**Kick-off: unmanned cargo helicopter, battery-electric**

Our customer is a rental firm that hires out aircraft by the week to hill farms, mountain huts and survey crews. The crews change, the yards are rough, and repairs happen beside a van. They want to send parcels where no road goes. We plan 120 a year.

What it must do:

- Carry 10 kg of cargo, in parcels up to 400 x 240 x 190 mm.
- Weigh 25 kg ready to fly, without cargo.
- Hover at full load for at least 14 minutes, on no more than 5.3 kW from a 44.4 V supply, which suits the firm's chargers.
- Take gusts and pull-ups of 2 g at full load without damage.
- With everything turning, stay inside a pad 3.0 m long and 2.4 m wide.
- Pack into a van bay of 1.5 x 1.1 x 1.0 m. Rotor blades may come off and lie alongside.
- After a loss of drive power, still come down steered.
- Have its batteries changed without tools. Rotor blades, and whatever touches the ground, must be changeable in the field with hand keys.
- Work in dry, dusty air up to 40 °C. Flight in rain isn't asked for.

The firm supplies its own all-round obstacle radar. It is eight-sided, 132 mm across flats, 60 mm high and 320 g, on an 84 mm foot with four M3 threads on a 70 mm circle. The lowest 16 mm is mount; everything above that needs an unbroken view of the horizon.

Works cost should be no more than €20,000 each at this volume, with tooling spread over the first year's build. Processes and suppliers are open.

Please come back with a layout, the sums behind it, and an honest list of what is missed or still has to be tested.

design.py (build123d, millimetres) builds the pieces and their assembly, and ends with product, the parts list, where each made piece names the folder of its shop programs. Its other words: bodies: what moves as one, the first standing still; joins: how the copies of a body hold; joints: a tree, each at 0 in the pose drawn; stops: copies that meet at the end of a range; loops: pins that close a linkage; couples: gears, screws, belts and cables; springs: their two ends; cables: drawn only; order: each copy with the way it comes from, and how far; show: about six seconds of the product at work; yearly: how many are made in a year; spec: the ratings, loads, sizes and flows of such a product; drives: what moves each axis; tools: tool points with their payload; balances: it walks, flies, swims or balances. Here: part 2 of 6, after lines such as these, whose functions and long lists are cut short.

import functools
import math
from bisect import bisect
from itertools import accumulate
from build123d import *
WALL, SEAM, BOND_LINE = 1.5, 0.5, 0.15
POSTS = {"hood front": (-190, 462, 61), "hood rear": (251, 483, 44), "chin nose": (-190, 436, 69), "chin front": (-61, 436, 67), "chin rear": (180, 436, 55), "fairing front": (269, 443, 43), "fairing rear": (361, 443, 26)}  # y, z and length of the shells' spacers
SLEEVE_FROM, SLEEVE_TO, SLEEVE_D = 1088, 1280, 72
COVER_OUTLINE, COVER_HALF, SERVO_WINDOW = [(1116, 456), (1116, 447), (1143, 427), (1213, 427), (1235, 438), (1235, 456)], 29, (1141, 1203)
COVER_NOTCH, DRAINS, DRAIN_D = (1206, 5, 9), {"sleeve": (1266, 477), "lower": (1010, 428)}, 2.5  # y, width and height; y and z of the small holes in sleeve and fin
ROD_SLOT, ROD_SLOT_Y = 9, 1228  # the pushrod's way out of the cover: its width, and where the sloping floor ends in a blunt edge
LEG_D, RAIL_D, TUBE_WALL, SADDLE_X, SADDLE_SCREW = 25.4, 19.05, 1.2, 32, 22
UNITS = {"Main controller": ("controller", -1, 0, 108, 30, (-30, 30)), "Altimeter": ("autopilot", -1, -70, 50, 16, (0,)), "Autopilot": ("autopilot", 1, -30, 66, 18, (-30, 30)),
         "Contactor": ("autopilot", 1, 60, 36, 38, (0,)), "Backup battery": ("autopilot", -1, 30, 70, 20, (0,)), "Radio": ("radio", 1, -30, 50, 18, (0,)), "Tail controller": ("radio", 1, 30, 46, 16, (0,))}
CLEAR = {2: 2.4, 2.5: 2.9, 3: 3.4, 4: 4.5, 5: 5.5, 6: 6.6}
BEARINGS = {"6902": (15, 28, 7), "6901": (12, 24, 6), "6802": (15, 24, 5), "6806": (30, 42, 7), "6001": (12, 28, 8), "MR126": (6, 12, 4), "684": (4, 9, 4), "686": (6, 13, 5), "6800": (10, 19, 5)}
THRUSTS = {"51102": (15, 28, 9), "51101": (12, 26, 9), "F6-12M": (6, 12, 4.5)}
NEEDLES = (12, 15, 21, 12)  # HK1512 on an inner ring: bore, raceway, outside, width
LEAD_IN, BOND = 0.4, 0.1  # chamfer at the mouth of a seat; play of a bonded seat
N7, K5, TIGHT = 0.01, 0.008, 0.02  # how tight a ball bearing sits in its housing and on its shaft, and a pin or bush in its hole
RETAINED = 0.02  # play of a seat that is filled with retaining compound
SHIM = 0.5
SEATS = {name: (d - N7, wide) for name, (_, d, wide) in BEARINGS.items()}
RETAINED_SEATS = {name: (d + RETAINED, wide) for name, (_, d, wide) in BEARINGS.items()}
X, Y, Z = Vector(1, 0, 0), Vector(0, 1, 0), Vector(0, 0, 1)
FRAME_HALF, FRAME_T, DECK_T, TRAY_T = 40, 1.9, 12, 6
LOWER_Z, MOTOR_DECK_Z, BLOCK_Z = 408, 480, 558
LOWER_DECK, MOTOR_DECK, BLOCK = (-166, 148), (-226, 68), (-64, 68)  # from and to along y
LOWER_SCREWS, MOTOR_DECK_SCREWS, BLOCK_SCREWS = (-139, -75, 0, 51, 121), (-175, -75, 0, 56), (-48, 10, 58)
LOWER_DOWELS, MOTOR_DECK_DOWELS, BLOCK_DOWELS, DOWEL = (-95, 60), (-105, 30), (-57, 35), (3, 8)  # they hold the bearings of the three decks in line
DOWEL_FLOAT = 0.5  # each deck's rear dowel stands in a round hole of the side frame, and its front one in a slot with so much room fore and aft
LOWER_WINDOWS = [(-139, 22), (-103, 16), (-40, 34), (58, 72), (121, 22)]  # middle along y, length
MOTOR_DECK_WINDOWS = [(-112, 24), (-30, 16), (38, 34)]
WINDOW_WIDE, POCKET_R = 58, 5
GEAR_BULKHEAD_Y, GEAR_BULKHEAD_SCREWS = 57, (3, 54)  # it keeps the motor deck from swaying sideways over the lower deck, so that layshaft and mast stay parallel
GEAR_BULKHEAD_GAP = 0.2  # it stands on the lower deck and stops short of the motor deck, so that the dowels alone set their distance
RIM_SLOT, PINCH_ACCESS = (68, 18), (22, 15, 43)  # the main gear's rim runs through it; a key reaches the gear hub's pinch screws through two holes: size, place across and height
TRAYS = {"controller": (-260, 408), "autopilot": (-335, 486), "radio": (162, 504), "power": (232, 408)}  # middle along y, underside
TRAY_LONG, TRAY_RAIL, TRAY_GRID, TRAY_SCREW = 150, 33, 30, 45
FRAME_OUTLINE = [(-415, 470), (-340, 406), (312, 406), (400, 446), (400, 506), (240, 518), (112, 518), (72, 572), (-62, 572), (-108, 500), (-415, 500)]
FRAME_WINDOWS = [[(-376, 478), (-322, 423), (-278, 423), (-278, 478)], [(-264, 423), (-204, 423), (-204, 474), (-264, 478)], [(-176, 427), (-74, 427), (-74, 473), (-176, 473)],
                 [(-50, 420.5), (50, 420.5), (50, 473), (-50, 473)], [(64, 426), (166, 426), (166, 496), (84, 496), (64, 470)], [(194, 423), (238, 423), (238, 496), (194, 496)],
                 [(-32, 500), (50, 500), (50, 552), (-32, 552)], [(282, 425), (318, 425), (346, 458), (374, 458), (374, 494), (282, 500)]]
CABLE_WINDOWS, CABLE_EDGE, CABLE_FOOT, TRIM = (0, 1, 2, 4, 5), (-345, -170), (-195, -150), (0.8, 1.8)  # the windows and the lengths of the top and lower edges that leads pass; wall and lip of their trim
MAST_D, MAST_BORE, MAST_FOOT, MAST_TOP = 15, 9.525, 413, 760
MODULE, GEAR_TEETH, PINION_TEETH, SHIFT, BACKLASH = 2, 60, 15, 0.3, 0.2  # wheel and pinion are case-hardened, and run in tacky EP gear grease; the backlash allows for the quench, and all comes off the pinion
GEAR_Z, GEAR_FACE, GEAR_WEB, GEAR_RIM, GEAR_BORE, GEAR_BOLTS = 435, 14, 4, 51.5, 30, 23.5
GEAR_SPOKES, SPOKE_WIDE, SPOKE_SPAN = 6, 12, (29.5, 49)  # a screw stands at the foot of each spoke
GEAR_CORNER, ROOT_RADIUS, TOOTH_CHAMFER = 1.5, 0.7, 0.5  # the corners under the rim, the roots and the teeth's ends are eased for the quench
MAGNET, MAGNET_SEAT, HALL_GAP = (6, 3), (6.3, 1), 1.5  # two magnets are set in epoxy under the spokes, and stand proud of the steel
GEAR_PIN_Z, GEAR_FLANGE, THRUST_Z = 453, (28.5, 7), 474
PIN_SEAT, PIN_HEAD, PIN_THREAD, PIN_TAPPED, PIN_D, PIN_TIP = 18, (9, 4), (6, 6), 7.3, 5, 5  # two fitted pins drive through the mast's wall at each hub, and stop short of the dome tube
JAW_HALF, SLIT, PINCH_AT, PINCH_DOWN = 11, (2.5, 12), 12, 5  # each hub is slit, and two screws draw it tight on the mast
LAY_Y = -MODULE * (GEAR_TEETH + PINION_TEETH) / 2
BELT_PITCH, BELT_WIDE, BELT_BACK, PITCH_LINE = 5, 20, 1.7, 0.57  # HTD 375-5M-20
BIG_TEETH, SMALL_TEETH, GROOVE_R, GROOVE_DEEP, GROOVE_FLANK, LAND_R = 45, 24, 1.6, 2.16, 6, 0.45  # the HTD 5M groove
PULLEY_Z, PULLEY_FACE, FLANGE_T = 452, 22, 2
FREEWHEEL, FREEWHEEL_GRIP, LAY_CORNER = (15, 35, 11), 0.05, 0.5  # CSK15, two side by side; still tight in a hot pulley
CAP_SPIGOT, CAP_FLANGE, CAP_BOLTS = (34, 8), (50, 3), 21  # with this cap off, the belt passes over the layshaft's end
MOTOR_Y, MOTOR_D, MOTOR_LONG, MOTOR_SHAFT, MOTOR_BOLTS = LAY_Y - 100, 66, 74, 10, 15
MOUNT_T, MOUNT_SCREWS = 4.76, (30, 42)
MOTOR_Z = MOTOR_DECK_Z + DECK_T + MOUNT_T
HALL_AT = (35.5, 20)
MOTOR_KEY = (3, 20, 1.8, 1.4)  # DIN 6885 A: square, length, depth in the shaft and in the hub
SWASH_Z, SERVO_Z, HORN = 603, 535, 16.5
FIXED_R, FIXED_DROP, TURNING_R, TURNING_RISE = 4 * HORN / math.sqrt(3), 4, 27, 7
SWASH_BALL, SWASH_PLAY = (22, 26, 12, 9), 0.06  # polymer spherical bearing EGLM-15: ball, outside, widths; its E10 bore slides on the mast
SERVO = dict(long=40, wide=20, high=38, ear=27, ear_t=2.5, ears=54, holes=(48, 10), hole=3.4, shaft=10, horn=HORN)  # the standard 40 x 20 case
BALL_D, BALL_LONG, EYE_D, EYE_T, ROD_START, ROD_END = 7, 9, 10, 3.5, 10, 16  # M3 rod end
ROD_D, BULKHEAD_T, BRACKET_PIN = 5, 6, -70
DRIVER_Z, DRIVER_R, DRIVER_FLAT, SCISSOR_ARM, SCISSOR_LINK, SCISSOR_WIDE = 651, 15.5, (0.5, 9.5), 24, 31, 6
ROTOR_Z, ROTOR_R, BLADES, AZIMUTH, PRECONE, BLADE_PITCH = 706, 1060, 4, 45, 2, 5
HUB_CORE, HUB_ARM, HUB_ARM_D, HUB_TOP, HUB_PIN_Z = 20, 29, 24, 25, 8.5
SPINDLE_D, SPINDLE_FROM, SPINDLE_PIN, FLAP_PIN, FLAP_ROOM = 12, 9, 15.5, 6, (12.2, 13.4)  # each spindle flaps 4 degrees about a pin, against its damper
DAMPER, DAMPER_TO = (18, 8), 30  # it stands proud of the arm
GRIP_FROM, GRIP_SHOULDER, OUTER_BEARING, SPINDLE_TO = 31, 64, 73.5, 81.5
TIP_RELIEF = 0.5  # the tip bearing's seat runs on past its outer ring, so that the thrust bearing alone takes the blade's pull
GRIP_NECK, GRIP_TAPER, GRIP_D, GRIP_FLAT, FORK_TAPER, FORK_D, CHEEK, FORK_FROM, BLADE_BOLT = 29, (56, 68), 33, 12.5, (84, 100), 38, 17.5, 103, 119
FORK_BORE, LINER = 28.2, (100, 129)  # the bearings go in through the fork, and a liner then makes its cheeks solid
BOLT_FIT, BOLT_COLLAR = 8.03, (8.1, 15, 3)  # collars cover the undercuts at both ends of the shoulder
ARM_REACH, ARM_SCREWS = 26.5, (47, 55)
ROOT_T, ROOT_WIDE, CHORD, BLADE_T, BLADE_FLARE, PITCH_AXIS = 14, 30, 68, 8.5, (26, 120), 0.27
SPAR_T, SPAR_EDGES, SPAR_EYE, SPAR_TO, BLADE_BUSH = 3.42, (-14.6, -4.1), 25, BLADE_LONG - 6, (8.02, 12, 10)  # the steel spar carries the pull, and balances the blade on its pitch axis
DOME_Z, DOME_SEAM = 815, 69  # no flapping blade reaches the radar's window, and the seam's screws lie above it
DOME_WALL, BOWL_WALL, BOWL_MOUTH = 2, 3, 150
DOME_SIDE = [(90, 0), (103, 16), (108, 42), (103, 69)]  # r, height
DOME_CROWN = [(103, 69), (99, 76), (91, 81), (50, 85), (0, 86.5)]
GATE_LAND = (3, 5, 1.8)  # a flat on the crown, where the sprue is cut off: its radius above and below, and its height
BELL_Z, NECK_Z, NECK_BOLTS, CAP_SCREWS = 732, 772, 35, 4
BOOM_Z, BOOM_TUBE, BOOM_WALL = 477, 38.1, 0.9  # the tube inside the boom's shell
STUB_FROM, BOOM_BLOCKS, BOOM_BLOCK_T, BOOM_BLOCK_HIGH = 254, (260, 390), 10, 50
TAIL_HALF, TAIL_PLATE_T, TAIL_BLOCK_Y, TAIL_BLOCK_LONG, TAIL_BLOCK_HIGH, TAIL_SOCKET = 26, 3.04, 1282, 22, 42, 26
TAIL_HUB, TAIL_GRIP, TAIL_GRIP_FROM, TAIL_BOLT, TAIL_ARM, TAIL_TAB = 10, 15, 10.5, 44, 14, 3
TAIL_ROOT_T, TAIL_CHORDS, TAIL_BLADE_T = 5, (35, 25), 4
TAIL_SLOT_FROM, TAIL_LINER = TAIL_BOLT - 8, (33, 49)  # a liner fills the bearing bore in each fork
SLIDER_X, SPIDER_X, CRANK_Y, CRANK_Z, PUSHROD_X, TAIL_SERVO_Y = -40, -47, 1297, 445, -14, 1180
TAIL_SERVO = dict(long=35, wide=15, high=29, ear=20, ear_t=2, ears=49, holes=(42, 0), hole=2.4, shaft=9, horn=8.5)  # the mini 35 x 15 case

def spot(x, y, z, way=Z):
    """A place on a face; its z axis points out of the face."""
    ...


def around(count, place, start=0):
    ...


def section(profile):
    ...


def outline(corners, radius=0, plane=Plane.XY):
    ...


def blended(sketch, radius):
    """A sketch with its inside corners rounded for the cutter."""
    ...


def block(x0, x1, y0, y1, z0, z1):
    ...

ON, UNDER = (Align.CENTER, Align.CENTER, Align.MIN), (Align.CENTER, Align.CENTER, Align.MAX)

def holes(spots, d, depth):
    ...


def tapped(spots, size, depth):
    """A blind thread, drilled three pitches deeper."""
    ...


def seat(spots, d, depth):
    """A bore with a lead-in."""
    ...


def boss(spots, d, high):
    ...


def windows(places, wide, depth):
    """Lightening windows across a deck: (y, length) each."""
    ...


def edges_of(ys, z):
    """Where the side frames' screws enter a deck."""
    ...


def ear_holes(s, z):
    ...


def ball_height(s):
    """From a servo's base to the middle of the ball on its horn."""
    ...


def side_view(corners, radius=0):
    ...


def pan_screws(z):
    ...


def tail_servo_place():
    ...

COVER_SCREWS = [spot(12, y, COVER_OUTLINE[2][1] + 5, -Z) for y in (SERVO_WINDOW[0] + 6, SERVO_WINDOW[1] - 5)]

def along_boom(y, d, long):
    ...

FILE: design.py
def make_boom_sleeve():
    """The boom's last length: it steps into the shells, rides on the tube and carries the tail servo."""
    bore, cradle = SLEEVE_D - 2 * WALL, tail_servo_place()
    ears = cradle.position.X - TAIL_SERVO["ear"]
    with BuildPart() as sleeve:
        add([along_boom(SLEEVE_FROM, SLEEVE_D, SLEEVE_TO - SLEEVE_FROM), along_boom(SLEEVE_FROM - 12, bore - 2 * BOND, 14)])
        add([along_boom(SLEEVE_FROM + 2, bore, SLEEVE_TO - SLEEVE_FROM - 4), along_boom(SLEEVE_FROM - 12, bore - 3, 12)], mode=Mode.SUBTRACT)
        add([along_boom(SLEEVE_FROM - 12, BOOM_TUBE + 0.3, 20), along_boom(SLEEVE_TO - 4, TAIL_BLOCK_HIGH + 0.3, 4)], mode=Mode.SUBTRACT)
        add(block(-40, 40, *SERVO_WINDOW, 430, BOOM_Z - 22), mode=Mode.SUBTRACT)
        holes([spot(20, SLEEVE_FROM + 2, BOOM_Z - 16, Y)], 6, 3)
        for y, at in zip((SERVO_WINDOW[0] - 1, SERVO_WINDOW[1] - 13), COVER_SCREWS):
            add(block(ears, ears + 12, y, y + 13 + (y > SERVO_WINDOW[0]), at.position.Z + WALL, BOOM_Z - 20))
            add(block(ears, 28, y, y + 13, BOOM_Z - 23, BOOM_Z - 20) & along_boom(y, SLEEVE_D - 1, 13))
        holes([cradle * at for at in ear_holes(TAIL_SERVO, TAIL_SERVO["ear"])], 1.7, 6)
        holes([at * Pos(0, 0, -WALL) for at in COVER_SCREWS], 1.7, 7)
        holes([spot(SLEEVE_D / 2, *DRAINS["sleeve"], X)], DRAIN_D, SLEEVE_D)
    return sleeve.part


def make_servo_cover():
    with BuildPart() as cover:
        extrude(side_view(COVER_OUTLINE), amount=COVER_HALF, both=True)
        chamfer(cover.edges().filter_by(lambda e: abs(e.center().X) > COVER_HALF - 1 and e.center().Z < COVER_OUTLINE[1][1]), 2)
        inside = Face(side_view([(y, z + 10 * (z > 450)) for y, z in COVER_OUTLINE]).outer_wire().offset_2d(-WALL - 0.5, kind=Kind.INTERSECTION))
        extrude(inside, amount=COVER_HALF - WALL, both=True, mode=Mode.SUBTRACT)
        boss([at * Pos(0, 0, -WALL) for at in COVER_SCREWS], 8, 5 + WALL)
        add(along_boom(SLEEVE_FROM, SLEEVE_D + 0.4, 200), mode=Mode.SUBTRACT)
        for y, z in ((COVER_OUTLINE[3][0], CRANK_Z - BALL_LONG), (ROD_SLOT_Y, COVER_OUTLINE[3][1])):
            add(block(PUSHROD_X - ROD_SLOT / 2, PUSHROD_X + ROD_SLOT / 2, y, COVER_OUTLINE[4][0], z, BOOM_Z), mode=Mode.SUBTRACT)
        with Locations(*((side * COVER_HALF, COVER_NOTCH[0], COVER_OUTLINE[2][1]) for side in (1, -1))):
            Box(8, *COVER_NOTCH[1:], align=ON, mode=Mode.SUBTRACT)
        holes(COVER_SCREWS, 2.5, WALL)
        holes([at * Pos(0, 0, 6) for at in COVER_SCREWS], 5, 6)
    return cover.part


def dome_wall(points, inside):
    return Face(Wire([Edge.make_spline([(r, 0, z) for r, z in points]), *Wire.make_polygon([(r, 0, z) for r, z in (points[-1], *inside, points[0])], close=False).edges()]))


def dome_screws():
    return around(CAP_SCREWS, spot(DOME_SIDE[0][0] - 7, 0, DOME_SEAM - BOWL_WALL, -Z), 45)


def dome_bowl(inset):
    """The closed body that comes out of the rotational mould, or the room so far inside it."""
    side = Edge.make_spline([(r, 0, z) for r, z in DOME_SIDE])
    inner = [side @ t + (side % t).cross(Y) * inset for t in (k / 10 for k in range(11))]
    wall = dome_wall([(p.X, p.Z) for p in inner], [(0, inner[-1].Z), (0, inner[0].Z)]) if inset else dome_wall(DOME_SIDE, [(0, DOME_SEAM), (0, 0)])
    return Solid.revolve(wall, 360, Axis.Z) & block(-120, 120, -120, 120, inset, DOME_SEAM - inset)


def make_dome_base():
    with BuildPart() as bowl:
        add(dome_bowl(0))
        add(dome_bowl(BOWL_WALL), mode=Mode.SUBTRACT)
        holes([Pos(0, 0, DOME_SEAM)], BOWL_MOUTH, BOWL_WALL)
        holes(dome_screws(), 3.3, BOWL_WALL)
        holes([Pos(at.position.X, at.position.Y, BOWL_WALL) for at in dome_screws()], 6.5, BOWL_WALL)
        holes([Pos(0, 0, BOWL_WALL)], 10, BOWL_WALL)
        holes(around(4, Pos(NECK_BOLTS, 0, BOWL_WALL)), CLEAR[3], BOWL_WALL)
    return bowl.part


def dome_cap_room():
    """The hollow under the crown, with the screw bosses left standing."""
    outer = Edge.make_spline([(r, 0, z) for r, z in DOME_CROWN])
    inner = [outer @ t + (outer % t).cross(Y) * DOME_WALL for t in (k / 16 for k in range(1, 16))]
    crown = [(DOME_CROWN[0][0] - DOME_WALL, DOME_SEAM), *((p.X, p.Z) for p in inner), (0, DOME_CROWN[-1][1] - DOME_WALL)]
    feet = [Pos(at.position.X, at.position.Y, DOME_SEAM) for at in dome_screws()]
    return Compound([Solid.revolve(dome_wall(crown, [(0, DOME_SEAM)]), 360, Axis.Z).cut(*(at * Solid.make_cone(2.9, 3.2, 16) for at in feet)), *(at * Solid.make_cone(1.2, 1.1, 10) for at in feet)])


def make_dome_cap():
    with BuildPart() as cap:
        revolve(dome_wall(DOME_CROWN, [(0, DOME_SEAM)]), Axis.Z)
        with Locations((0, 0, DOME_CROWN[-1][1])):
            Cone(GATE_LAND[1], GATE_LAND[0], GATE_LAND[2], align=UNDER)
        add(dome_cap_room(), mode=Mode.SUBTRACT)
    return cap.part


# ================= Frame =================
def bulkhead_ys():
    """The middles of the two servo bulkheads."""
    back = ball_height(SERVO) - SERVO["ear"] + BULKHEAD_T / 2
    return -FIXED_R / 2 - back, FIXED_R + back


DECK_TOP = LOWER_Z + DECK_T
BULKHEAD_Z, BULKHEAD_HIGH, BULKHEAD_SCREWS, BOOM_BLOCK_SCREWS = MOTOR_DECK_Z + DECK_T, BLOCK_Z - MOTOR_DECK_Z - DECK_T, (16, 50), (-17, 17)
FRAME_SCREWS = [*((y, LOWER_Z + DECK_T / 2) for y in LOWER_SCREWS), *((y, MOTOR_DECK_Z + DECK_T / 2) for y in MOTOR_DECK_SCREWS), *((y, BLOCK_Z + DECK_T / 2) for y in BLOCK_SCREWS),
                *((y, BULKHEAD_Z + z) for y in bulkhead_ys() for z in BULKHEAD_SCREWS), *((GEAR_BULKHEAD_Y, DECK_TOP + z) for z in GEAR_BULKHEAD_SCREWS),
                *((y + way * TRAY_SCREW, z + TRAY_T / 2) for y, z in TRAYS.values() for way in (1, -1)),
                *((y, BOOM_Z + z) for y in BOOM_BLOCKS for z in BOOM_BLOCK_SCREWS)]

FRAME_DOWELS = [(y, z + DECK_T / 2) for ys, z in ((LOWER_DOWELS, LOWER_Z), (MOTOR_DECK_DOWELS, MOTOR_DECK_Z), (BLOCK_DOWELS, BLOCK_Z)) for y in ys]
FRONT_DOWELS, REAR_DOWELS = FRAME_DOWELS[::2], FRAME_DOWELS[1::2]
DOWEL_HOLE, DOWEL_SLIP = (DOWEL[0] - TIGHT, DOWEL[1] - 1), DOWEL[0] + 0.02


def make_side_frame():
    """Flat: its x is the craft's y, its y the craft's z."""
    with BuildPart() as plate:
        extrude(outline(FRAME_OUTLINE, 6), amount=FRAME_T)
        for window in FRAME_WINDOWS:
            extrude(outline(window, 6), amount=FRAME_T, mode=Mode.SUBTRACT)
        holes([Pos(y, z, FRAME_T) for y, z in FRAME_SCREWS], CLEAR[3], FRAME_T)
        holes([Pos(y, z, FRAME_T) for y, z in REAR_DOWELS], DOWEL_SLIP, FRAME_T)
        with BuildSketch():
            with Locations(*FRONT_DOWELS):
                SlotCenterToCenter(2 * DOWEL_FLOAT, DOWEL_SLIP)
        extrude(amount=FRAME_T, mode=Mode.SUBTRACT)
        holes([Pos(y, z, FRAME_T) for y, z, _ in POSTS.values()], CLEAR[3], FRAME_T)
    return plate.part


def make_window_trim(k):
    """A channel of rubber round the edge of a window, in the side frame's own plane."""
    (wall, lip), edge = TRIM, outline(FRAME_WINDOWS[k], 6).outer_wire()
    with BuildPart() as trim:
        extrude(Pos(0, 0, -wall) * Face(edge.offset_2d(lip), [edge.offset_2d(-wall)]), amount=FRAME_T + 2 * wall, dir=Z)
        extrude(Face(edge.offset_2d(lip + 1), [edge]), amount=FRAME_T, dir=Z, mode=Mode.SUBTRACT)
    return trim.part


def make_edge_trim():
    (wall, lip), top = TRIM, FRAME_OUTLINE[-1][1]
    with BuildPart() as trim:
        add(block(*CABLE_EDGE, top - lip, top + wall, -wall, FRAME_T + wall))
        add(block(*CABLE_EDGE, top - lip, top, 0, FRAME_T), mode=Mode.SUBTRACT)
    return trim.part


def make_lower_trim():
    (wall, lip), foot = TRIM, FRAME_OUTLINE[1][1]
    with BuildPart() as trim:
        add(block(*CABLE_FOOT, foot - wall, foot + lip, -wall, FRAME_T + wall))
        add(block(*CABLE_FOOT, foot, foot + lip, 0, FRAME_T), mode=Mode.SUBTRACT)
    return trim.part


def deck(span, thick):
    add(block(-FRAME_HALF, FRAME_HALF, *span, 0, thick))


def saddle_screws(z):
    return [spot(side * SADDLE_X, y + way * SADDLE_SCREW, z, -Z) for y in GEAR_TUBE_YS for side in (1, -1) for way in (1, -1)]


FOOT_SCREWS = [spot(side * 19, 0, 0, -Z) for side in (1, -1)]


def make_lower_deck():
    with BuildPart() as plate:
        deck(LOWER_DECK, DECK_T)
        windows(LOWER_WINDOWS, WINDOW_WIDE, DECK_T)
        for y, name in ((0, "6902"), (LAY_Y, "6901")):
            seat([Pos(0, y, DECK_T)], *SEATS[name])
            holes([Pos(0, y, DECK_T)], BEARINGS[name][1] - 4, DECK_T)
        holes(saddle_screws(0), 4, DECK_T)
        holes([*FOOT_SCREWS, *pan_screws(0)[4:6]], 3, DECK_T)
        holes([Pos(HALL_AT[0], HALL_AT[1] - 8, DECK_T)], 3, DECK_T)
        tapped(edges_of(LOWER_SCREWS, DECK_T / 2), 3, 7.5)
        holes(edges_of(LOWER_DOWELS, DECK_T / 2), *DOWEL_HOLE)
    return plate.part


def mount_screws(z):
    return [Pos(i * MOUNT_SCREWS[0], j * MOUNT_SCREWS[1], z) for i in (1, -1) for j in (1, -1)]


def make_motor_deck():
    with BuildPart() as plate:
        deck(MOTOR_DECK, DECK_T)
        windows(MOTOR_DECK_WINDOWS, WINDOW_WIDE, DECK_T)
        windows([(MOTOR_Y, 66)], WINDOW_WIDE, DECK_T)
        holes([Pos(0, LAY_Y, DECK_T)], CAP_SPIGOT[0], DECK_T)
        holes([Pos(side * CAP_BOLTS, LAY_Y, DECK_T) for side in (1, -1)], 3, DECK_T)
        seat([spot(0, 0, 0, -Z)], THRUSTS["51102"][1], THRUST_Z + THRUSTS["51102"][2] - MOTOR_DECK_Z)
        holes([spot(0, 0, 0, -Z)], MAST_D + 2, DECK_T)
        holes([Pos(0, MOTOR_Y, 0) * at for at in mount_screws(DECK_T)], 4, DECK_T)
        tapped(edges_of(MOTOR_DECK_SCREWS, DECK_T / 2), 3, 7.5)
        holes(edges_of(MOTOR_DECK_DOWELS, DECK_T / 2), *DOWEL_HOLE)
    return plate.part


BRACKET_SCREWS = [Pos(side * 10, BLOCK[0] + 7, 0) for side in (1, -1)]


def make_bearing_block():
    with BuildPart() as plate:
        deck(BLOCK, DECK_T)
        with BuildSketch():
            with Locations((FRAME_HALF, -FIXED_R / 2), (-FRAME_HALF, -FIXED_R / 2)):
                RectangleRounded(38, 28, POCKET_R)
            with Locations((0, FIXED_R + 3)):
                RectangleRounded(WINDOW_WIDE, 36, POCKET_R)
            with Locations((0, -34)):
                RectangleRounded(26, 18, POCKET_R)
        extrude(amount=DECK_T, mode=Mode.SUBTRACT)
        seat([Pos(0, 0, DECK_T)], *SEATS["6902"])
        holes([Pos(0, 0, DECK_T)], BEARINGS["6902"][1] - 4, DECK_T)
        holes([Pos(0, 0, DECK_T) * at for at in BRACKET_SCREWS], 3, DECK_T)
        tapped(edges_of(BLOCK_SCREWS, DECK_T / 2), 3, 7.5)
        holes(edges_of(BLOCK_DOWELS, DECK_T / 2), *DOWEL_HOLE)
    return plate.part


def make_servo_bulkhead():
    """Flat: its y is the craft's z."""
    shafts = [Pos(side * HORN, SERVO_Z - BULKHEAD_Z, 0) for side in (1, -1)]
    with BuildPart() as plate:
        deck((0, BULKHEAD_HIGH), BULKHEAD_T)
        with BuildSketch():
            with Locations(*(at * Pos(0, -SERVO["shaft"]) for at in shafts)):
                RectangleRounded(SERVO["wide"] + 0.8, SERVO["long"] + 0.8, 2.5)
        extrude(amount=BULKHEAD_T, mode=Mode.SUBTRACT)
        holes([at * ear for at in shafts for ear in ear_holes(SERVO, BULKHEAD_T)], 3, BULKHEAD_T)
        tapped(edges_of(BULKHEAD_SCREWS, BULKHEAD_T / 2), 3, 7.5)
    return plate.part


def make_gear_bulkhead():
    """Flat: its y is the craft's z."""
    d, aside, high = PINCH_ACCESS
    with BuildPart() as plate:
        deck((0, MOTOR_DECK_Z - DECK_TOP - GEAR_BULKHEAD_GAP), BULKHEAD_T)
        with BuildSketch():
            with Locations((0, GEAR_Z - DECK_TOP)):
                RectangleRounded(*RIM_SLOT, POCKET_R)
        extrude(amount=BULKHEAD_T, mode=Mode.SUBTRACT)
        holes([Pos(side * aside, high, BULKHEAD_T) for side in (1, -1)], d, BULKHEAD_T)
        tapped(edges_of(GEAR_BULKHEAD_SCREWS, BULKHEAD_T / 2), 3, 7.5)
    return plate.part


def make_tray():
    with BuildPart() as plate:
        deck((-TRAY_LONG / 2, TRAY_LONG / 2), TRAY_T)
        windows([(way * 36, 66) for way in (1, -1)], WINDOW_WIDE, TRAY_T)
        holes([Pos(side * TRAY_RAIL, y, TRAY_T) for side in (1, -1) for y in (UNITS["Altimeter"][2], *(k * TRAY_GRID for k in range(-2, 3)))], 3, TRAY_T)
        tapped(edges_of((TRAY_SCREW, -TRAY_SCREW), TRAY_T / 2), 3, 7.5)
    return plate.part


def make_boom_block():
    with BuildPart() as plate:
        deck((-BOOM_BLOCK_HIGH / 2, BOOM_BLOCK_HIGH / 2), BOOM_BLOCK_T)
        seat([Pos(0, 0, BOOM_BLOCK_T)], BOOM_TUBE + BOND, BOOM_BLOCK_T)
        holes([Pos(side * 30, 0, BOOM_BLOCK_T) for side in (1, -1)], 13, BOOM_BLOCK_T)
        tapped(edges_of(BOOM_BLOCK_SCREWS, BOOM_BLOCK_T / 2), 3, 7.5)
    return plate.part


# ================= Main drive =================
def teeth(count, shift, backlash=0):
    """The outline of an involute spur gear, a tooth on +x; its teeth are thinner by the backlash."""
    pitch, angle = MODULE * count / 2, math.radians(20)
    base, root, tip = pitch * math.cos(angle), pitch - (1.25 - shift) * MODULE, pitch + (1 + shift) * MODULE

    def half(r):
        roll = math.acos(min(base / r, 1))
        return ((math.pi + 4 * shift * math.tan(angle)) * MODULE - 2 * backlash) / (4 * pitch) + math.tan(angle) - angle - math.tan(roll) + roll

    def at(r, a):
        return Vector(r * math.cos(a), r * math.sin(a))

    flank, edges = (root, (root + tip) / 2, tip) if base < root else (root, base, (base + tip) / 2, tip), []
    for k in range(count):
        a, b = (2 * math.pi * i / count for i in (k, k + 1))
        for way in (-1, 1):
            points = [at(r, a + way * half(r)) for r in flank]
            edges += [Edge.make_three_point_arc(*points[-3:]), *([Edge.make_line(*points[:2])] if len(flank) > 3 else [])]
        edges += [Edge.make_line(at(tip, a - half(tip)), at(tip, a + half(tip))), Edge.make_line(at(root, a + half(root)), at(root, b - half(root)))]
    face = Face(Wire(edges))
    return face.fillet_2d(ROOT_RADIUS, [v for v in face.vertices() if Vector(v).length < root + 0.01])

def drive_pins(r, z, start=0):
    return around(2, spot(r, 0, z, X), start)


def pin_seats(z, start=0):
    """A thread, and under it a reamed hole through to the mast."""
    holes(drive_pins(PIN_SEAT, z, start), PIN_THREAD[0], PIN_TAPPED)
    holes(drive_pins(PIN_SEAT, z, start), PIN_D, PIN_SEAT)


def pinch_screws(top, ways):
    return [spot(side * PINCH_AT, way * JAW_HALF, top - PINCH_DOWN, Y * way) for side, way in zip((1, -1), ways)]


def mast_clamp(top, ways):
    """The slit, and the holes of the two screws that shut it."""
    with Locations((0, 0, top)):
        Box(3 * PIN_SEAT, *SLIT, align=UNDER, mode=Mode.SUBTRACT)
    holes(pinch_screws(top, ways), CLEAR[4], JAW_HALF)
    holes(pinch_screws(top, ways), 4, 2 * JAW_HALF)


PIN_LONG, PIN_RELIEF, PIN_SLOT = PIN_SEAT - PIN_TIP, (4.7, 1.6), (1.6, 2)
PIN_PROFILE = [(0, -PIN_LONG), (PIN_D / 2 - 0.01, -PIN_LONG, 0.3), (PIN_D / 2 - 0.01, -PIN_THREAD[1]), (PIN_THREAD[0] / 2, 0.5 - PIN_THREAD[1]), (PIN_THREAD[0] / 2, -PIN_RELIEF[1]), (PIN_RELIEF[0] / 2, -PIN_RELIEF[1]), (PIN_RELIEF[0] / 2, 0),
               (PIN_HEAD[0] / 2, 0), (PIN_HEAD[0] / 2, PIN_HEAD[1], 0.4), (0, PIN_HEAD[1])]


def make_hub_pin():
    with BuildPart() as pin:
        revolve(section(PIN_PROFILE), Axis.Z)
        with Locations((0, 0, PIN_HEAD[1])):
            Box(PIN_HEAD[0], *PIN_SLOT, align=UNDER, mode=Mode.SUBTRACT)
    return pin.part


MAST_PROFILE = [(MAST_BORE / 2, 0), (MAST_D / 2, 0, 0.5), (MAST_D / 2, MAST_TOP - MAST_FOOT, 0.5), (MAST_BORE / 2, MAST_TOP - MAST_FOOT)]


def make_mast():
    """Its x lies along a rotor arm."""
    deep, long = DRIVER_FLAT
    with BuildPart() as mast:
        revolve(section(MAST_PROFILE), Axis.Z)
        holes([*drive_pins(MAST_D / 2, GEAR_PIN_Z - MAST_FOOT, -AZIMUTH), *drive_pins(MAST_D / 2, ROTOR_Z + HUB_PIN_Z - MAST_FOOT, 45)], PIN_D, MAST_D / 2)
        with Locations((-MAST_D / 2, 0, DRIVER_Z - MAST_FOOT)):
            Box(2 * deep, MAST_D, long, mode=Mode.SUBTRACT)
    return mast.part


GEAR_TIP, PINION_TIP = MODULE * (GEAR_TEETH / 2 + 1 - SHIFT), MODULE * (PINION_TEETH / 2 + 1 + SHIFT)
GEAR_PROFILE = [(GEAR_BORE / 2, -GEAR_WEB / 2), (GEAR_RIM, -GEAR_WEB / 2, GEAR_CORNER), (GEAR_RIM, -GEAR_FACE / 2), (GEAR_TIP, -GEAR_FACE / 2, TOOTH_CHAMFER),
                (GEAR_TIP, GEAR_FACE / 2, TOOTH_CHAMFER), (GEAR_RIM, GEAR_FACE / 2), (GEAR_RIM, GEAR_WEB / 2, GEAR_CORNER), (GEAR_BORE / 2, GEAR_WEB / 2, LEAD_IN)]
MAGNET_R, WEB_FOOT = round(math.hypot(*HALL_AT)), GEAR_Z - GEAR_WEB / 2
MAGNET_Z = WEB_FOOT + MAGNET_SEAT[1] - MAGNET[1]


def make_main_gear():
    with BuildPart() as gear:
        extrude(teeth(GEAR_TEETH, -SHIFT), amount=GEAR_FACE / 2, both=True)
        revolve(section([(r + 1, z, TOOTH_CHAMFER + 1) if r == GEAR_TIP else (r, z, *c) for r, z, *c in GEAR_PROFILE]), Axis.Z, mode=Mode.INTERSECT)
        with BuildSketch() as between_spokes:
            Circle(SPOKE_SPAN[1])
            Circle(SPOKE_SPAN[0], mode=Mode.SUBTRACT)
            with PolarLocations(0, GEAR_SPOKES):
                Rectangle(GEAR_RIM, SPOKE_WIDE, align=(Align.MIN, Align.CENTER), mode=Mode.SUBTRACT)
            fillet(between_spokes.vertices(), POCKET_R)
        extrude(amount=GEAR_WEB / 2, both=True, mode=Mode.SUBTRACT)
        holes(around(GEAR_SPOKES, Pos(GEAR_BOLTS, 0, GEAR_WEB / 2)), CLEAR[4], GEAR_WEB)
        holes(around(2, spot(MAGNET_R, 0, -GEAR_WEB / 2, -Z)), *MAGNET_SEAT)
    return gear.part


HUB_FOOT = DECK_TOP + SHIM
GEAR_SEAT, GEAR_HUB_TOP = GEAR_Z + GEAR_WEB / 2 - HUB_FOOT, THRUST_Z - HUB_FOOT
GEAR_HUB_PROFILE = [(MAST_D / 2 + 0.01, 0, LEAD_IN), (9.5, 0), (9.5, GEAR_SEAT - GEAR_WEB + 1), (GEAR_BORE / 2 - 0.02, GEAR_SEAT - GEAR_WEB + 1, LEAD_IN), (GEAR_BORE / 2 - 0.02, GEAR_SEAT), (GEAR_FLANGE[0], GEAR_SEAT),
                    (GEAR_FLANGE[0], GEAR_SEAT + GEAR_FLANGE[1], 0.5), (20, GEAR_SEAT + GEAR_FLANGE[1]), (20, GEAR_HUB_TOP), (MAST_D / 2 + 0.01, GEAR_HUB_TOP, LEAD_IN)]


def make_gear_hub():
    with BuildPart() as hub:
        revolve(section(GEAR_HUB_PROFILE), Axis.Z)
        with BuildSketch(Plane.XY.offset(GEAR_SEAT + GEAR_FLANGE[1])):
            Circle(GEAR_FLANGE[0])
            Rectangle(2 * PIN_SEAT, 2 * JAW_HALF, mode=Mode.SUBTRACT)
        extrude(amount=GEAR_HUB_TOP, mode=Mode.SUBTRACT)
        holes(around(GEAR_SPOKES, Pos(GEAR_BOLTS, 0, GEAR_SEAT + GEAR_FLANGE[1])), 4, GEAR_FLANGE[1])
        pin_seats(GEAR_PIN_Z - HUB_FOOT)
        mast_clamp(GEAR_HUB_TOP, (1, 1))
    return hub.part


LAY_FOOT, CAP_Z = DECK_TOP - BEARINGS["6901"][2], MOTOR_DECK_Z + DECK_T - CAP_SPIGOT[1]
PINION_FROM, PINION_TO = GEAR_Z - GEAR_FACE / 2 - 1 - LAY_FOOT, GEAR_Z + GEAR_FACE / 2 + 1 - LAY_FOOT
LAY_STEPS = [(6 + K5 / 2, 0, DECK_TOP - LAY_FOOT), (7.5, DECK_TOP - LAY_FOOT, PINION_FROM), (PINION_TIP, PINION_FROM, PINION_TO), (9.5, PINION_TO, PULLEY_Z - LAY_FOOT),
             ((FREEWHEEL[0] + TIGHT) / 2, PULLEY_Z - LAY_FOOT, CAP_Z - SHIM - LAY_FOOT), (6 + K5 / 2, CAP_Z - SHIM - LAY_FOOT, CAP_Z - LAY_FOOT + BEARINGS["6901"][2])]  # r, from, to


def stepped(steps):
    """The profile of a shaft with chamfered ends."""
    corners = [(r, z) for r, *span in steps for z in span]
    return [(0, steps[0][1]), (*corners[0], 0.5), *corners[1:-1], (*corners[-1], 0.5), (0, steps[-1][2])]


def lay_profile(steps):
    """The inside corners at the pinion's faces and under the freewheels are eased for the quench."""
    return [(*p[:2], 0.8) if p[1] in (PINION_FROM, PINION_TO) and p[0] < 10 else (*p[:2], LAY_CORNER) if p[1] == PULLEY_Z - LAY_FOOT and p[0] < 8 else p for p in stepped(steps)]


def make_freewheel():
    bore, d, wide = FREEWHEEL
    with BuildPart() as clutch:
        revolve(section([(bore / 2, 0, LAY_CORNER + 0.1), (d / 2, 0), (d / 2, wide), (bore / 2, wide, LAY_CORNER + 0.1)]), Axis.Z)
    return clutch.part


def make_layshaft():
    with BuildPart() as shaft:
        revolve(section(lay_profile([(min(r, 12), *span) for r, *span in LAY_STEPS])), Axis.Z)
        extrude(Pos(0, 0, PINION_FROM) * teeth(PINION_TEETH, SHIFT, BACKLASH), amount=PINION_TO - PINION_FROM, dir=Z)
    return shaft.part


CAP_HIGH = CAP_SPIGOT[1] + CAP_FLANGE[1]
CAP_PROFILE = [(SEATS["6901"][0] / 2, 0, LEAD_IN), (CAP_SPIGOT[0] / 2 - 0.01, 0, LEAD_IN), (CAP_SPIGOT[0] / 2 - 0.01, CAP_SPIGOT[1]), (CAP_FLANGE[0] / 2, CAP_SPIGOT[1]), (CAP_FLANGE[0] / 2, CAP_HIGH), (10, CAP_HIGH),
               (10, SEATS["6901"][1]), (SEATS["6901"][0] / 2, SEATS["6901"][1])]
CAP_BOLT_AT = around(2, Pos(CAP_BOLTS, 0, CAP_HIGH))


def make_layshaft_cap():
    with BuildPart() as cap:
        revolve(section(CAP_PROFILE), Axis.Z)
        holes(CAP_BOLT_AT, CLEAR[3], CAP_FLANGE[1])
    return cap.part


def pulley_r(count):
    return round(count * BELT_PITCH / (2 * math.pi) - PITCH_LINE, 2)


def pulley_teeth(count):
    """The outline of a pulley: round grooves whose flanks flare to rounded lands, a groove on +x."""
    rim, lean = pulley_r(count), math.radians(GROOVE_FLANK)
    centre, up, out = Vector(rim - GROOVE_DEEP + GROOVE_R, 0), Vector(math.cos(lean), math.sin(lean)), Vector(-math.sin(lean), math.cos(lean))
    beside = centre + out * (GROOVE_R + LAND_R)
    corner = beside + up * (math.sqrt(beside.dot(up) ** 2 + (rim - LAND_R) ** 2 - beside.length ** 2) - beside.dot(up))
    foot, shoulder, land = centre + out * GROOVE_R, corner - out * LAND_R, corner.normalized() * rim
    flank = [Edge.make_line(foot, shoulder), Edge.make_tangent_arc(shoulder, up, land)]
    other = lambda p: Vector(p.X, -p.Y)
    edges = [*flank, *(edge.mirror(Plane.XZ) for edge in flank), Edge.make_three_point_arc(other(foot), centre - X * GROOVE_R, foot),
             Edge.make_three_point_arc(land, (X * rim).rotate(Axis.Z, 180 / count), other(land).rotate(Axis.Z, 360 / count))]
    return Face(Wire([edge.rotate(Axis.Z, 360 / count * k) for k in range(count) for edge in edges]))


BIG_PULLEY_PROFILE = [(FREEWHEEL[1] / 2 - 2, -FLANGE_T), (19.5, -FLANGE_T), (19.5, 0), (pulley_r(BIG_TEETH) + 0.5, 0), (pulley_r(BIG_TEETH) + 0.5, PULLEY_FACE),
                      ((FREEWHEEL[1] - FREEWHEEL_GRIP) / 2, PULLEY_FACE, LEAD_IN), ((FREEWHEEL[1] - FREEWHEEL_GRIP) / 2, 0), (FREEWHEEL[1] / 2 - 2, 0)]
PULLEY_BOSS = (11, PULLEY_FACE + 12)
PULLEY_SCREW = spot(-PULLEY_BOSS[0], 0, PULLEY_FACE + 7, -X)


def make_big_pulley():
    with BuildPart() as pulley:
        revolve(section(BIG_PULLEY_PROFILE), Axis.Z)
        extrude(pulley_teeth(BIG_TEETH), amount=PULLEY_FACE, both=True, mode=Mode.INTERSECT)
        holes(around(9, Pos(25.5, 0, PULLEY_FACE)), 11, PULLEY_FACE)
    return pulley.part


def make_small_pulley():
    """Its two flanges guide the belt."""
    with BuildPart() as pulley:
        extrude(pulley_teeth(SMALL_TEETH), amount=PULLEY_FACE, dir=Z)
        boss([Pos(0, 0, z) for z in (-FLANGE_T, PULLEY_FACE)], 2 * pulley_r(SMALL_TEETH) + 6, FLANGE_T)
        boss([Pos()], 2 * PULLEY_BOSS[0], PULLEY_BOSS[1])
        seat([Pos(0, 0, PULLEY_BOSS[1])], MOTOR_SHAFT + 0.02, PULLEY_BOSS[1] + FLANGE_T)
        holes([PULLEY_SCREW], 4, PULLEY_BOSS[0])
        add(block(0, MOTOR_SHAFT / 2 + MOTOR_KEY[3], -MOTOR_KEY[0] / 2, MOTOR_KEY[0] / 2, -FLANGE_T, PULLEY_BOSS[1]), mode=Mode.SUBTRACT)
    return pulley.part


def make_belt():
    """Its back and cords; the teeth are left undrawn"""
    def loop(out):
        big, small, span = pulley_r(BIG_TEETH) + out, pulley_r(SMALL_TEETH) + out, LAY_Y - MOTOR_Y
        s = (big - small) / span
        c = math.sqrt(1 - s * s)
        a, b = [(big * c * i, -big * s) for i in (1, -1)], [(small * c * i, -span - small * s) for i in (1, -1)]
        return Wire([Edge.make_three_point_arc(a[0], (0, big), a[1]), Edge.make_line(a[1], b[1]), Edge.make_three_point_arc(b[1], (0, -span - small), b[0]), Edge.make_line(b[0], a[0])])
    with BuildPart() as belt:
        extrude(Face(loop(BELT_BACK), [loop(0.02)]), amount=BELT_WIDE, dir=Z)
    return belt.part


def make_motor_mount():
    with BuildPart() as plate:
        with BuildSketch():
            RectangleRounded(2 * FRAME_HALF - 4, 2 * MOUNT_SCREWS[1] + 20, 6)
            Circle(7, mode=Mode.SUBTRACT)
            with Locations(*mount_screws(0)):
                SlotCenterToCenter(5, CLEAR[4], rotation=90, mode=Mode.SUBTRACT)
            with PolarLocations(MOTOR_BOLTS, 4, 45):
                Circle(CLEAR[4] / 2, mode=Mode.SUBTRACT)
            with Locations((0, 36), (0, -36)):
                RectangleRounded(42, 18, POCKET_R, mode=Mode.SUBTRACT)
        extrude(amount=MOUNT_T)
    return plate.part


def make_stator(d, long, shaft, bolts, size):
    """An outrunner's base, bearing tube and wound core."""
    with BuildPart() as stator:
        revolve(section([(shaft / 2 + 0.03, 0), (d / 2 - 2, 0), (d / 2 - 2, 9), (shaft + 2, 9), (shaft + 2, 11), (d / 2 - 5, 11), (d / 2 - 5, long - 7), (shaft / 2 + 0.03, long - 7)]), Axis.Z)
        holes(around(4, spot(bolts, 0, 0, -Z), 45), size, 8)
    return stator.part


def make_bell(d, long, shaft, below, above, flat):
    """An outrunner's magnet bell and shaft, with a flat for the set screw."""
    with BuildPart() as bell:
        revolve(section([(0, -below), (shaft / 2, -below, 0.5), (shaft / 2, long - 6.9), (shaft, long - 6.9), (shaft, long - 5), (d / 2 - 4.5, long - 5), (d / 2 - 4.5, 10), (d / 2, 10), (d / 2, long, 3), (shaft / 2, long), (shaft / 2, long + above), (0, long + above)]), Axis.Z)
        holes(around(6, Pos(0.3 * d, 0, long)), 0.16 * d, 5)
        add(block(shaft / 2 - 0.5, shaft, -shaft, shaft, -flat - 4, -flat + 4), mode=Mode.SUBTRACT)
    return bell.part


def key_place():
    """The floor of the keyway in the main motor's shaft, opposite the flat."""
    return Location(Plane((MOTOR_KEY[2] - MOTOR_SHAFT / 2, 0, PULLEY_Z + 2 + MOTOR_KEY[1] / 2 - MOTOR_Z), x_dir=Z, z_dir=-X))


def make_key():
    square, long, *_ = MOTOR_KEY
    with BuildPart() as key:
        with BuildSketch():
            SlotOverall(long, square)
        extrude(amount=square)
    return key.part


def make_main_bell():
    """The fan on its top draws air up through the windings."""
    with BuildPart() as bell:
        add(make_bell(MOTOR_D, MOTOR_LONG, MOTOR_SHAFT, MOTOR_Z - PULLEY_Z, 1, MOTOR_Z - PULLEY_Z - PULLEY_SCREW.position.Z))
        add(key_place() * make_key(), mode=Mode.SUBTRACT)
        with Locations(*around(12, Pos(0.3 * MOTOR_D, 0, MOTOR_LONG), 15)):
            Box(18, 1, 6, align=ON)
        boss([Pos(0, 0, MOTOR_LONG + 6)], MOTOR_D - 6, 1)
    return bell.part


def make_hall_sensor():
    with BuildPart() as sensor:
        add(block(-4, 4, -12, 4, 0, 2))
        add(block(-4, 4, -12, -4, 0, 4))
        boss([Pos()], 6, MAGNET_Z - HALL_GAP - DECK_TOP)
        holes([Pos(0, -8, 4)], CLEAR[3], 4)
    return sensor.part


# ================= Swashplate =================
def make_swash_ball():
    ball, _, wide, _ = SWASH_BALL
    with BuildPart() as inner:
        Sphere(ball / 2)
        Box(ball, ball, wide, mode=Mode.INTERSECT)
        Cylinder((MAST_D + SWASH_PLAY) / 2, wide, mode=Mode.SUBTRACT)
    return inner.part


def make_swash_socket():
    ball, d, _, wide = SWASH_BALL
    with BuildPart() as outer:
        Cylinder(d / 2, wide)
        Sphere(ball / 2 + 0.03, mode=Mode.SUBTRACT)
    return outer.part


RING_TOP, RING_FOOT, LUG_FROM = TURNING_RISE + 4, -FIXED_DROP - 4.5, TURNING_RISE - 4
SWASH_BEARING_Z = -6.5
TURNING_PROFILE = [(11.5, SWASH_BEARING_Z), (15 - RETAINED / 2, SWASH_BEARING_Z, LEAD_IN), (15 - RETAINED / 2, 0.5), (16.5, 0.5), (16.5, LUG_FROM), (33, LUG_FROM), (33, RING_TOP), ((SWASH_BALL[1] - TIGHT) / 2, RING_TOP, LEAD_IN), ((SWASH_BALL[1] - TIGHT) / 2, -SWASH_BALL[3] / 2), (11.5, -SWASH_BALL[3] / 2)]
PITCH_STUDS = around(BLADES, spot(TURNING_R - BALL_LONG / 2, 0, TURNING_RISE, X))
SCISSOR_STUDS = [Rot(0, 0, turn) * spot(r, BALL_LONG / 2, z, -Y) for turn, r, z in ((AZIMUTH, TURNING_R, TURNING_RISE), (270, FIXED_R, -FIXED_DROP))]
SERVO_STUDS = around(3, spot(FIXED_R - BALL_LONG / 2, 0, -FIXED_DROP, X), 90)


def lugged(r, lugs, blend):
    """A disc with lugs, each (angle, reach, from, to across), blended into it."""
    with BuildSketch() as s:
        Circle(r)
        for angle, reach, a, b in lugs:
            add(Rot(0, 0, angle) * outline([(0, a), (reach, a), (reach, b), (0, b)]))
    return Face(s.sketch.wire().offset_2d(blend).offset_2d(-blend))


def make_turning_ring():
    lugs = [*((90 * k, TURNING_R - BALL_LONG / 2, -3.5, 3.5) for k in range(BLADES)), (AZIMUTH, TURNING_R + 4, BALL_LONG / 2, BALL_LONG / 2 + 5)]
    with BuildPart() as plate:
        revolve(section(TURNING_PROFILE), Axis.Z)
        extrude(lugged(18, lugs, 1.7), amount=RING_TOP, both=True, mode=Mode.INTERSECT)
        holes(PITCH_STUDS, 3, 11)
        holes(SCISSOR_STUDS[:1], 3, 5)
    return plate.part


def make_fixed_ring():
    _, d, wide = BEARINGS["6806"]
    lugs = [*((angle, FIXED_R - BALL_LONG / 2, -4.5, 4.5) for angle in (90, 210, 330)), (270, FIXED_R + 4, BALL_LONG / 2, BALL_LONG / 2 + 5)]
    with BuildPart() as plate:
        extrude(Pos(0, 0, RING_FOOT) * lugged(24.5, lugs, 3.5), amount=SWASH_BEARING_Z + wide - RING_FOOT, dir=Z)
        seat([Pos(0, 0, SWASH_BEARING_Z + wide)], *RETAINED_SEATS["6806"])
        holes([Pos(0, 0, SWASH_BEARING_Z)], d - 3, 2)
        tapped(SERVO_STUDS, 3, 8.5)
        holes(SCISSOR_STUDS[1:], 3, 5)
    return plate.part


def make_scissor_bracket():
    """It carries the scissor that keeps the fixed ring from turning."""
    front, half = BLOCK[0] + 2, SCISSOR_WIDE / 2
    with BuildPart() as bracket:
        extrude(blended(outline([(15, front + 10), (-15, front + 10), (-15, front), (-half, front), (-half, BRACKET_PIN - 3.5), (half, BRACKET_PIN - 3.5), (half, front), (15, front)]), 3.3), amount=7, dir=Z)
        holes([Pos(0, 0, 7) * at for at in BRACKET_SCREWS], CLEAR[3], 7)
        holes([spot(half, BRACKET_PIN, 3.5, X)], 3 - TIGHT, SCISSOR_WIDE)
    return bracket.part


DRIVER_SCREW = spot(-13.5, 0, 0, -X)


def make_swash_driver():
    with BuildPart() as collar:
        extrude(Pos(0, 0, -3.5) * lugged(11, [(0, DRIVER_R + 3, -SCISSOR_WIDE / 2, SCISSOR_WIDE / 2), (180, 13.5, -4, 4)], 2), amount=7)
        seat([Pos(0, 0, 3.5)], MAST_D + 0.02, 7)
        holes([DRIVER_SCREW], 4, 8)
        holes([spot(DRIVER_R, 5, 0, Y)], 3 - TIGHT, 10)
    return collar.part


def make_scissor_arm():
    """A fork at each end, which runs on its pin; the pins lie along z."""
    with BuildPart() as arm:
        with BuildSketch():
            with Locations((SCISSOR_ARM / 2, 0)):
                SlotCenterToCenter(SCISSOR_ARM, 7)
        extrude(amount=SCISSOR_WIDE, both=True)
        with BuildSketch(Plane.XZ):
            with Locations((0, 0), (SCISSOR_ARM, 0)):
                RectangleRounded(17, SCISSOR_WIDE + 0.1, 2)
        extrude(amount=4, both=True, mode=Mode.SUBTRACT)
        holes([Pos(x, 0, SCISSOR_WIDE) for x in (0, SCISSOR_ARM)], 3.03, 2 * SCISSOR_WIDE)
    return arm.part


def make_scissor_link():
    long = SCISSOR_LINK - ROD_START
    with BuildPart() as link:
        with BuildSketch():
            Circle(3.5)
            Rectangle(long, 7, align=(Align.MIN, Align.CENTER))
        extrude(amount=SCISSOR_WIDE / 2, both=True)
        holes([Pos(0, 0, SCISSOR_WIDE / 2)], 3 - TIGHT, SCISSOR_WIDE)
        tapped([spot(long, 0, 0, X)], 3, 8)
    return link.part


# ================= Rotor head =================
SPINDLE_THREAD, HUB_CLAMP = 14, 16
HUB_ARMS = around(BLADES, Rot(0, -PRECONE, 0))
FLAP_PINS = [at * spot(SPINDLE_PIN, HUB_ARM_D / 2, 0, Y) for at in HUB_ARMS]


def make_hub():
    """Its arms lie along x and y."""
    half, ends = HUB_ARM_D / 2 + 1, [at * spot(HUB_ARM, 0, 0, X) for at in HUB_ARMS]
    with BuildSketch() as cross:
        with PolarLocations(0, 2, angular_range=180):
            Rectangle(2 * HUB_CORE + 2, HUB_ARM_D)
    with BuildPart() as hub:
        extrude(blended(cross.sketch, 3.3), amount=half, both=True)
        with BuildSketch():
            RectangleRounded(2 * HUB_CLAMP, 2 * JAW_HALF, 1)
        extrude(amount=HUB_TOP)
        add([at * block(HUB_CORE, HUB_ARM, -20, 20, -20, 20) for at in HUB_ARMS], mode=Mode.SUBTRACT)
        boss([at * spot(HUB_CORE, 0, 0, X) for at in HUB_ARMS], HUB_ARM_D, HUB_ARM - HUB_CORE)
        seat(ends, DAMPER[0], HUB_ARM - DAMPER_TO + DAMPER[1])
        with BuildSketch(*(Plane(at * Pos(HUB_ARM, 0, 0) * Location(Plane.YZ)) for at in HUB_ARMS)):
            SlotOverall(FLAP_ROOM[1], FLAP_ROOM[0], rotation=90)
        extrude(amount=SPINDLE_FROM - 0.5 - HUB_ARM, mode=Mode.SUBTRACT)
        seat([Pos(0, 0, HUB_TOP)], MAST_D + 0.02, HUB_TOP + half)
        holes([at * Pos(0, 0, 3) for at in FLAP_PINS], FLAP_PIN - TIGHT, HUB_ARM_D + 6)
        holes(drive_pins(PIN_SEAT + 10, HUB_PIN_Z, 45), PIN_HEAD[0] + 0.5, 10)
        pin_seats(HUB_PIN_Z, 45)
        mast_clamp(HUB_TOP, (1, -1))
    return hub.part


SPINDLE_PROFILE = [(0, SPINDLE_FROM), (SPINDLE_D / 2, SPINDLE_FROM, 0.5), (SPINDLE_D / 2, SPINDLE_TO, 0.3), (0, SPINDLE_TO)]


def make_spindle():
    with BuildPart() as spindle:
        revolve(section(SPINDLE_PROFILE), Axis.Z)
        tapped([Pos(0, 0, SPINDLE_TO)], 6, SPINDLE_THREAD)
        holes([spot(0, SPINDLE_D / 2, SPINDLE_PIN, Y)], FLAP_PIN + 0.03, SPINDLE_D)
    return spindle.part


GRIP_TO, FORK_END = BLADE_BOLT + FORK_D / 2 - 0.5, FORK_D / 2 - 1
ROOT_SEAT, PULL_SEAT, TIP_SEAT = (NEEDLES[2] - TIGHT) / 2, (THRUSTS["51101"][1] - N7) / 2, SEATS["6001"][0] / 2
ROOT_TO, PULL_TO = GRIP_FROM + NEEDLES[3], GRIP_SHOULDER + 4  # past the housing washer the bore clears the shaft washer
GRIP_PROFILE = [(ROOT_SEAT, GRIP_FROM, LEAD_IN), (GRIP_NECK / 2, GRIP_FROM, 1), (GRIP_NECK / 2, GRIP_TAPER[0]), (GRIP_D / 2, GRIP_TAPER[1]), (GRIP_D / 2, FORK_TAPER[0]), (FORK_D / 2, FORK_TAPER[1]), (FORK_D / 2, GRIP_TO),
                (FORK_BORE / 2, GRIP_TO), (FORK_BORE / 2, SPINDLE_TO + 1), (TIP_SEAT, SPINDLE_TO + 0.5), (TIP_SEAT, OUTER_BEARING - TIP_RELIEF), (PULL_SEAT + 0.4, OUTER_BEARING - TIP_RELIEF), (PULL_SEAT + 0.4, PULL_TO + 0.4), (PULL_SEAT, PULL_TO),
                (PULL_SEAT, GRIP_SHOULDER), (6.5, GRIP_SHOULDER), (6.5, ROOT_TO + 1), (9, ROOT_TO + 1), (9, ROOT_TO), (ROOT_SEAT, ROOT_TO)]


def make_grip():
    """Along z; the blade bolt lies along x, and the pitch arm's flat faces +y."""
    with BuildPart() as grip:
        revolve(section(GRIP_PROFILE), Axis.Z)
        add(block(-ROOT_T / 2, ROOT_T / 2, -FORK_D, FORK_D, FORK_FROM, GRIP_TO), mode=Mode.SUBTRACT)
        for side in (1, -1):
            add(block(*sorted((side * CHEEK, side * FORK_D)), -FORK_D, FORK_D, FORK_TAPER[0], GRIP_TO), mode=Mode.SUBTRACT)
        with BuildSketch(Plane.YZ):
            with Locations((0, BLADE_BOLT)):
                Rectangle(2 * FORK_D, FORK_D, align=(Align.CENTER, Align.MIN))
                Circle(FORK_END, mode=Mode.SUBTRACT)
        extrude(amount=FORK_D, both=True, mode=Mode.SUBTRACT)
        add(block(-FORK_D, FORK_D, GRIP_FLAT, FORK_D, GRIP_FROM, ARM_SCREWS[1] + 5), mode=Mode.SUBTRACT)
        holes([spot(CHEEK, 0, BLADE_BOLT, X)], BOLT_FIT, 2 * CHEEK)
        holes([spot(0, GRIP_FLAT, u, Y) for u in ARM_SCREWS], 3, GRIP_FLAT)
    return grip.part


LINERS = {"main": (FORK_BORE - 0.04, *LINER, FORK_FROM, ROOT_T, BLADE_BOLT, BOLT_FIT, 12),
          "tail": (SEATS["MR126"][0] - 0.04, *TAIL_LINER, TAIL_SLOT_FROM, TAIL_ROOT_T, TAIL_BOLT, 4.1, 4)}  # outside, from, to, the slot's floor and width, the bolt's place and hole, the hole for a key


def liner_profile(which):
    d, start, end, *_, key = LINERS[which]
    return [(key / 2, start), (d / 2, start, LEAD_IN), (d / 2, end), (key / 2, end)]


def make_fork_liner(which):
    """Along z; the blade bolt lies along x."""
    d, _, end, floor, slot, bolt, hole, _ = LINERS[which]
    with BuildPart() as liner:
        revolve(section(liner_profile(which)), Axis.Z)
        add(block(-slot / 2, slot / 2, -d, d, floor, end), mode=Mode.SUBTRACT)
        holes([spot(d / 2, 0, bolt, X)], hole, d)
    return liner.part


def make_pitch_arm():
    """In the blade's frame: x outward, the leading edge toward -y."""
    with BuildPart() as arm:
        with BuildSketch():
            Polygon((GRIP_FROM, -GRIP_FLAT), (GRIP_FROM, -ARM_REACH - 4), (GRIP_FROM + 5, -ARM_REACH - 4), (GRIP_FROM + 5, -GRIP_FLAT - 5), (ARM_SCREWS[1] + 4.5, -GRIP_FLAT - 5), (ARM_SCREWS[1] + 4.5, -GRIP_FLAT), align=None)
            fillet(arm_corner(), 3.5)
        extrude(amount=4.5, both=True)
        holes([spot(u, -GRIP_FLAT - 5, 0, -Y) for u in ARM_SCREWS], CLEAR[3], 5)
        holes([spot(GRIP_FROM + 5, -ARM_REACH, 0, X)], 3.1, 5)
    return arm.part


def arm_corner():
    return vertices().sort_by_distance((GRIP_FROM + 5, -GRIP_FLAT - 5, 0))[0]


def blade_root(wide, long, thick):
    with BuildSketch() as s:
        Circle(wide / 2)
        Rectangle(long, wide, align=(Align.MIN, Align.CENTER))
    extrude(s.sketch, amount=thick)


def spar_outline(hand=1, play=0):
    """From the eye round the blade bolt, out along the nose."""
    eye, front, rear = SPAR_EYE / 2 + play, SPAR_EDGES[0] - play, SPAR_EDGES[1] + play
    tip = SPAR_TO + play - (rear - front) / 2
    with BuildSketch() as s:
        add(outline([(x, hand * y) for x, y in ((0, -eye), (BLADE_FLARE[1], front), (tip, front), (tip, rear), (BLADE_FLARE[1], rear), (0, eye))]))
        Circle(eye)
        with Locations((tip, hand * (front + rear) / 2)):
            Circle((rear - front) / 2)
    return s.sketch.face()


def make_blade_spar():
    with BuildPart() as spar:
        extrude(spar_outline(), amount=SPAR_T, dir=Z)
        holes([Pos(0, 0, SPAR_T)], BLADE_BUSH[1] - TIGHT, SPAR_T)
    return spar.part
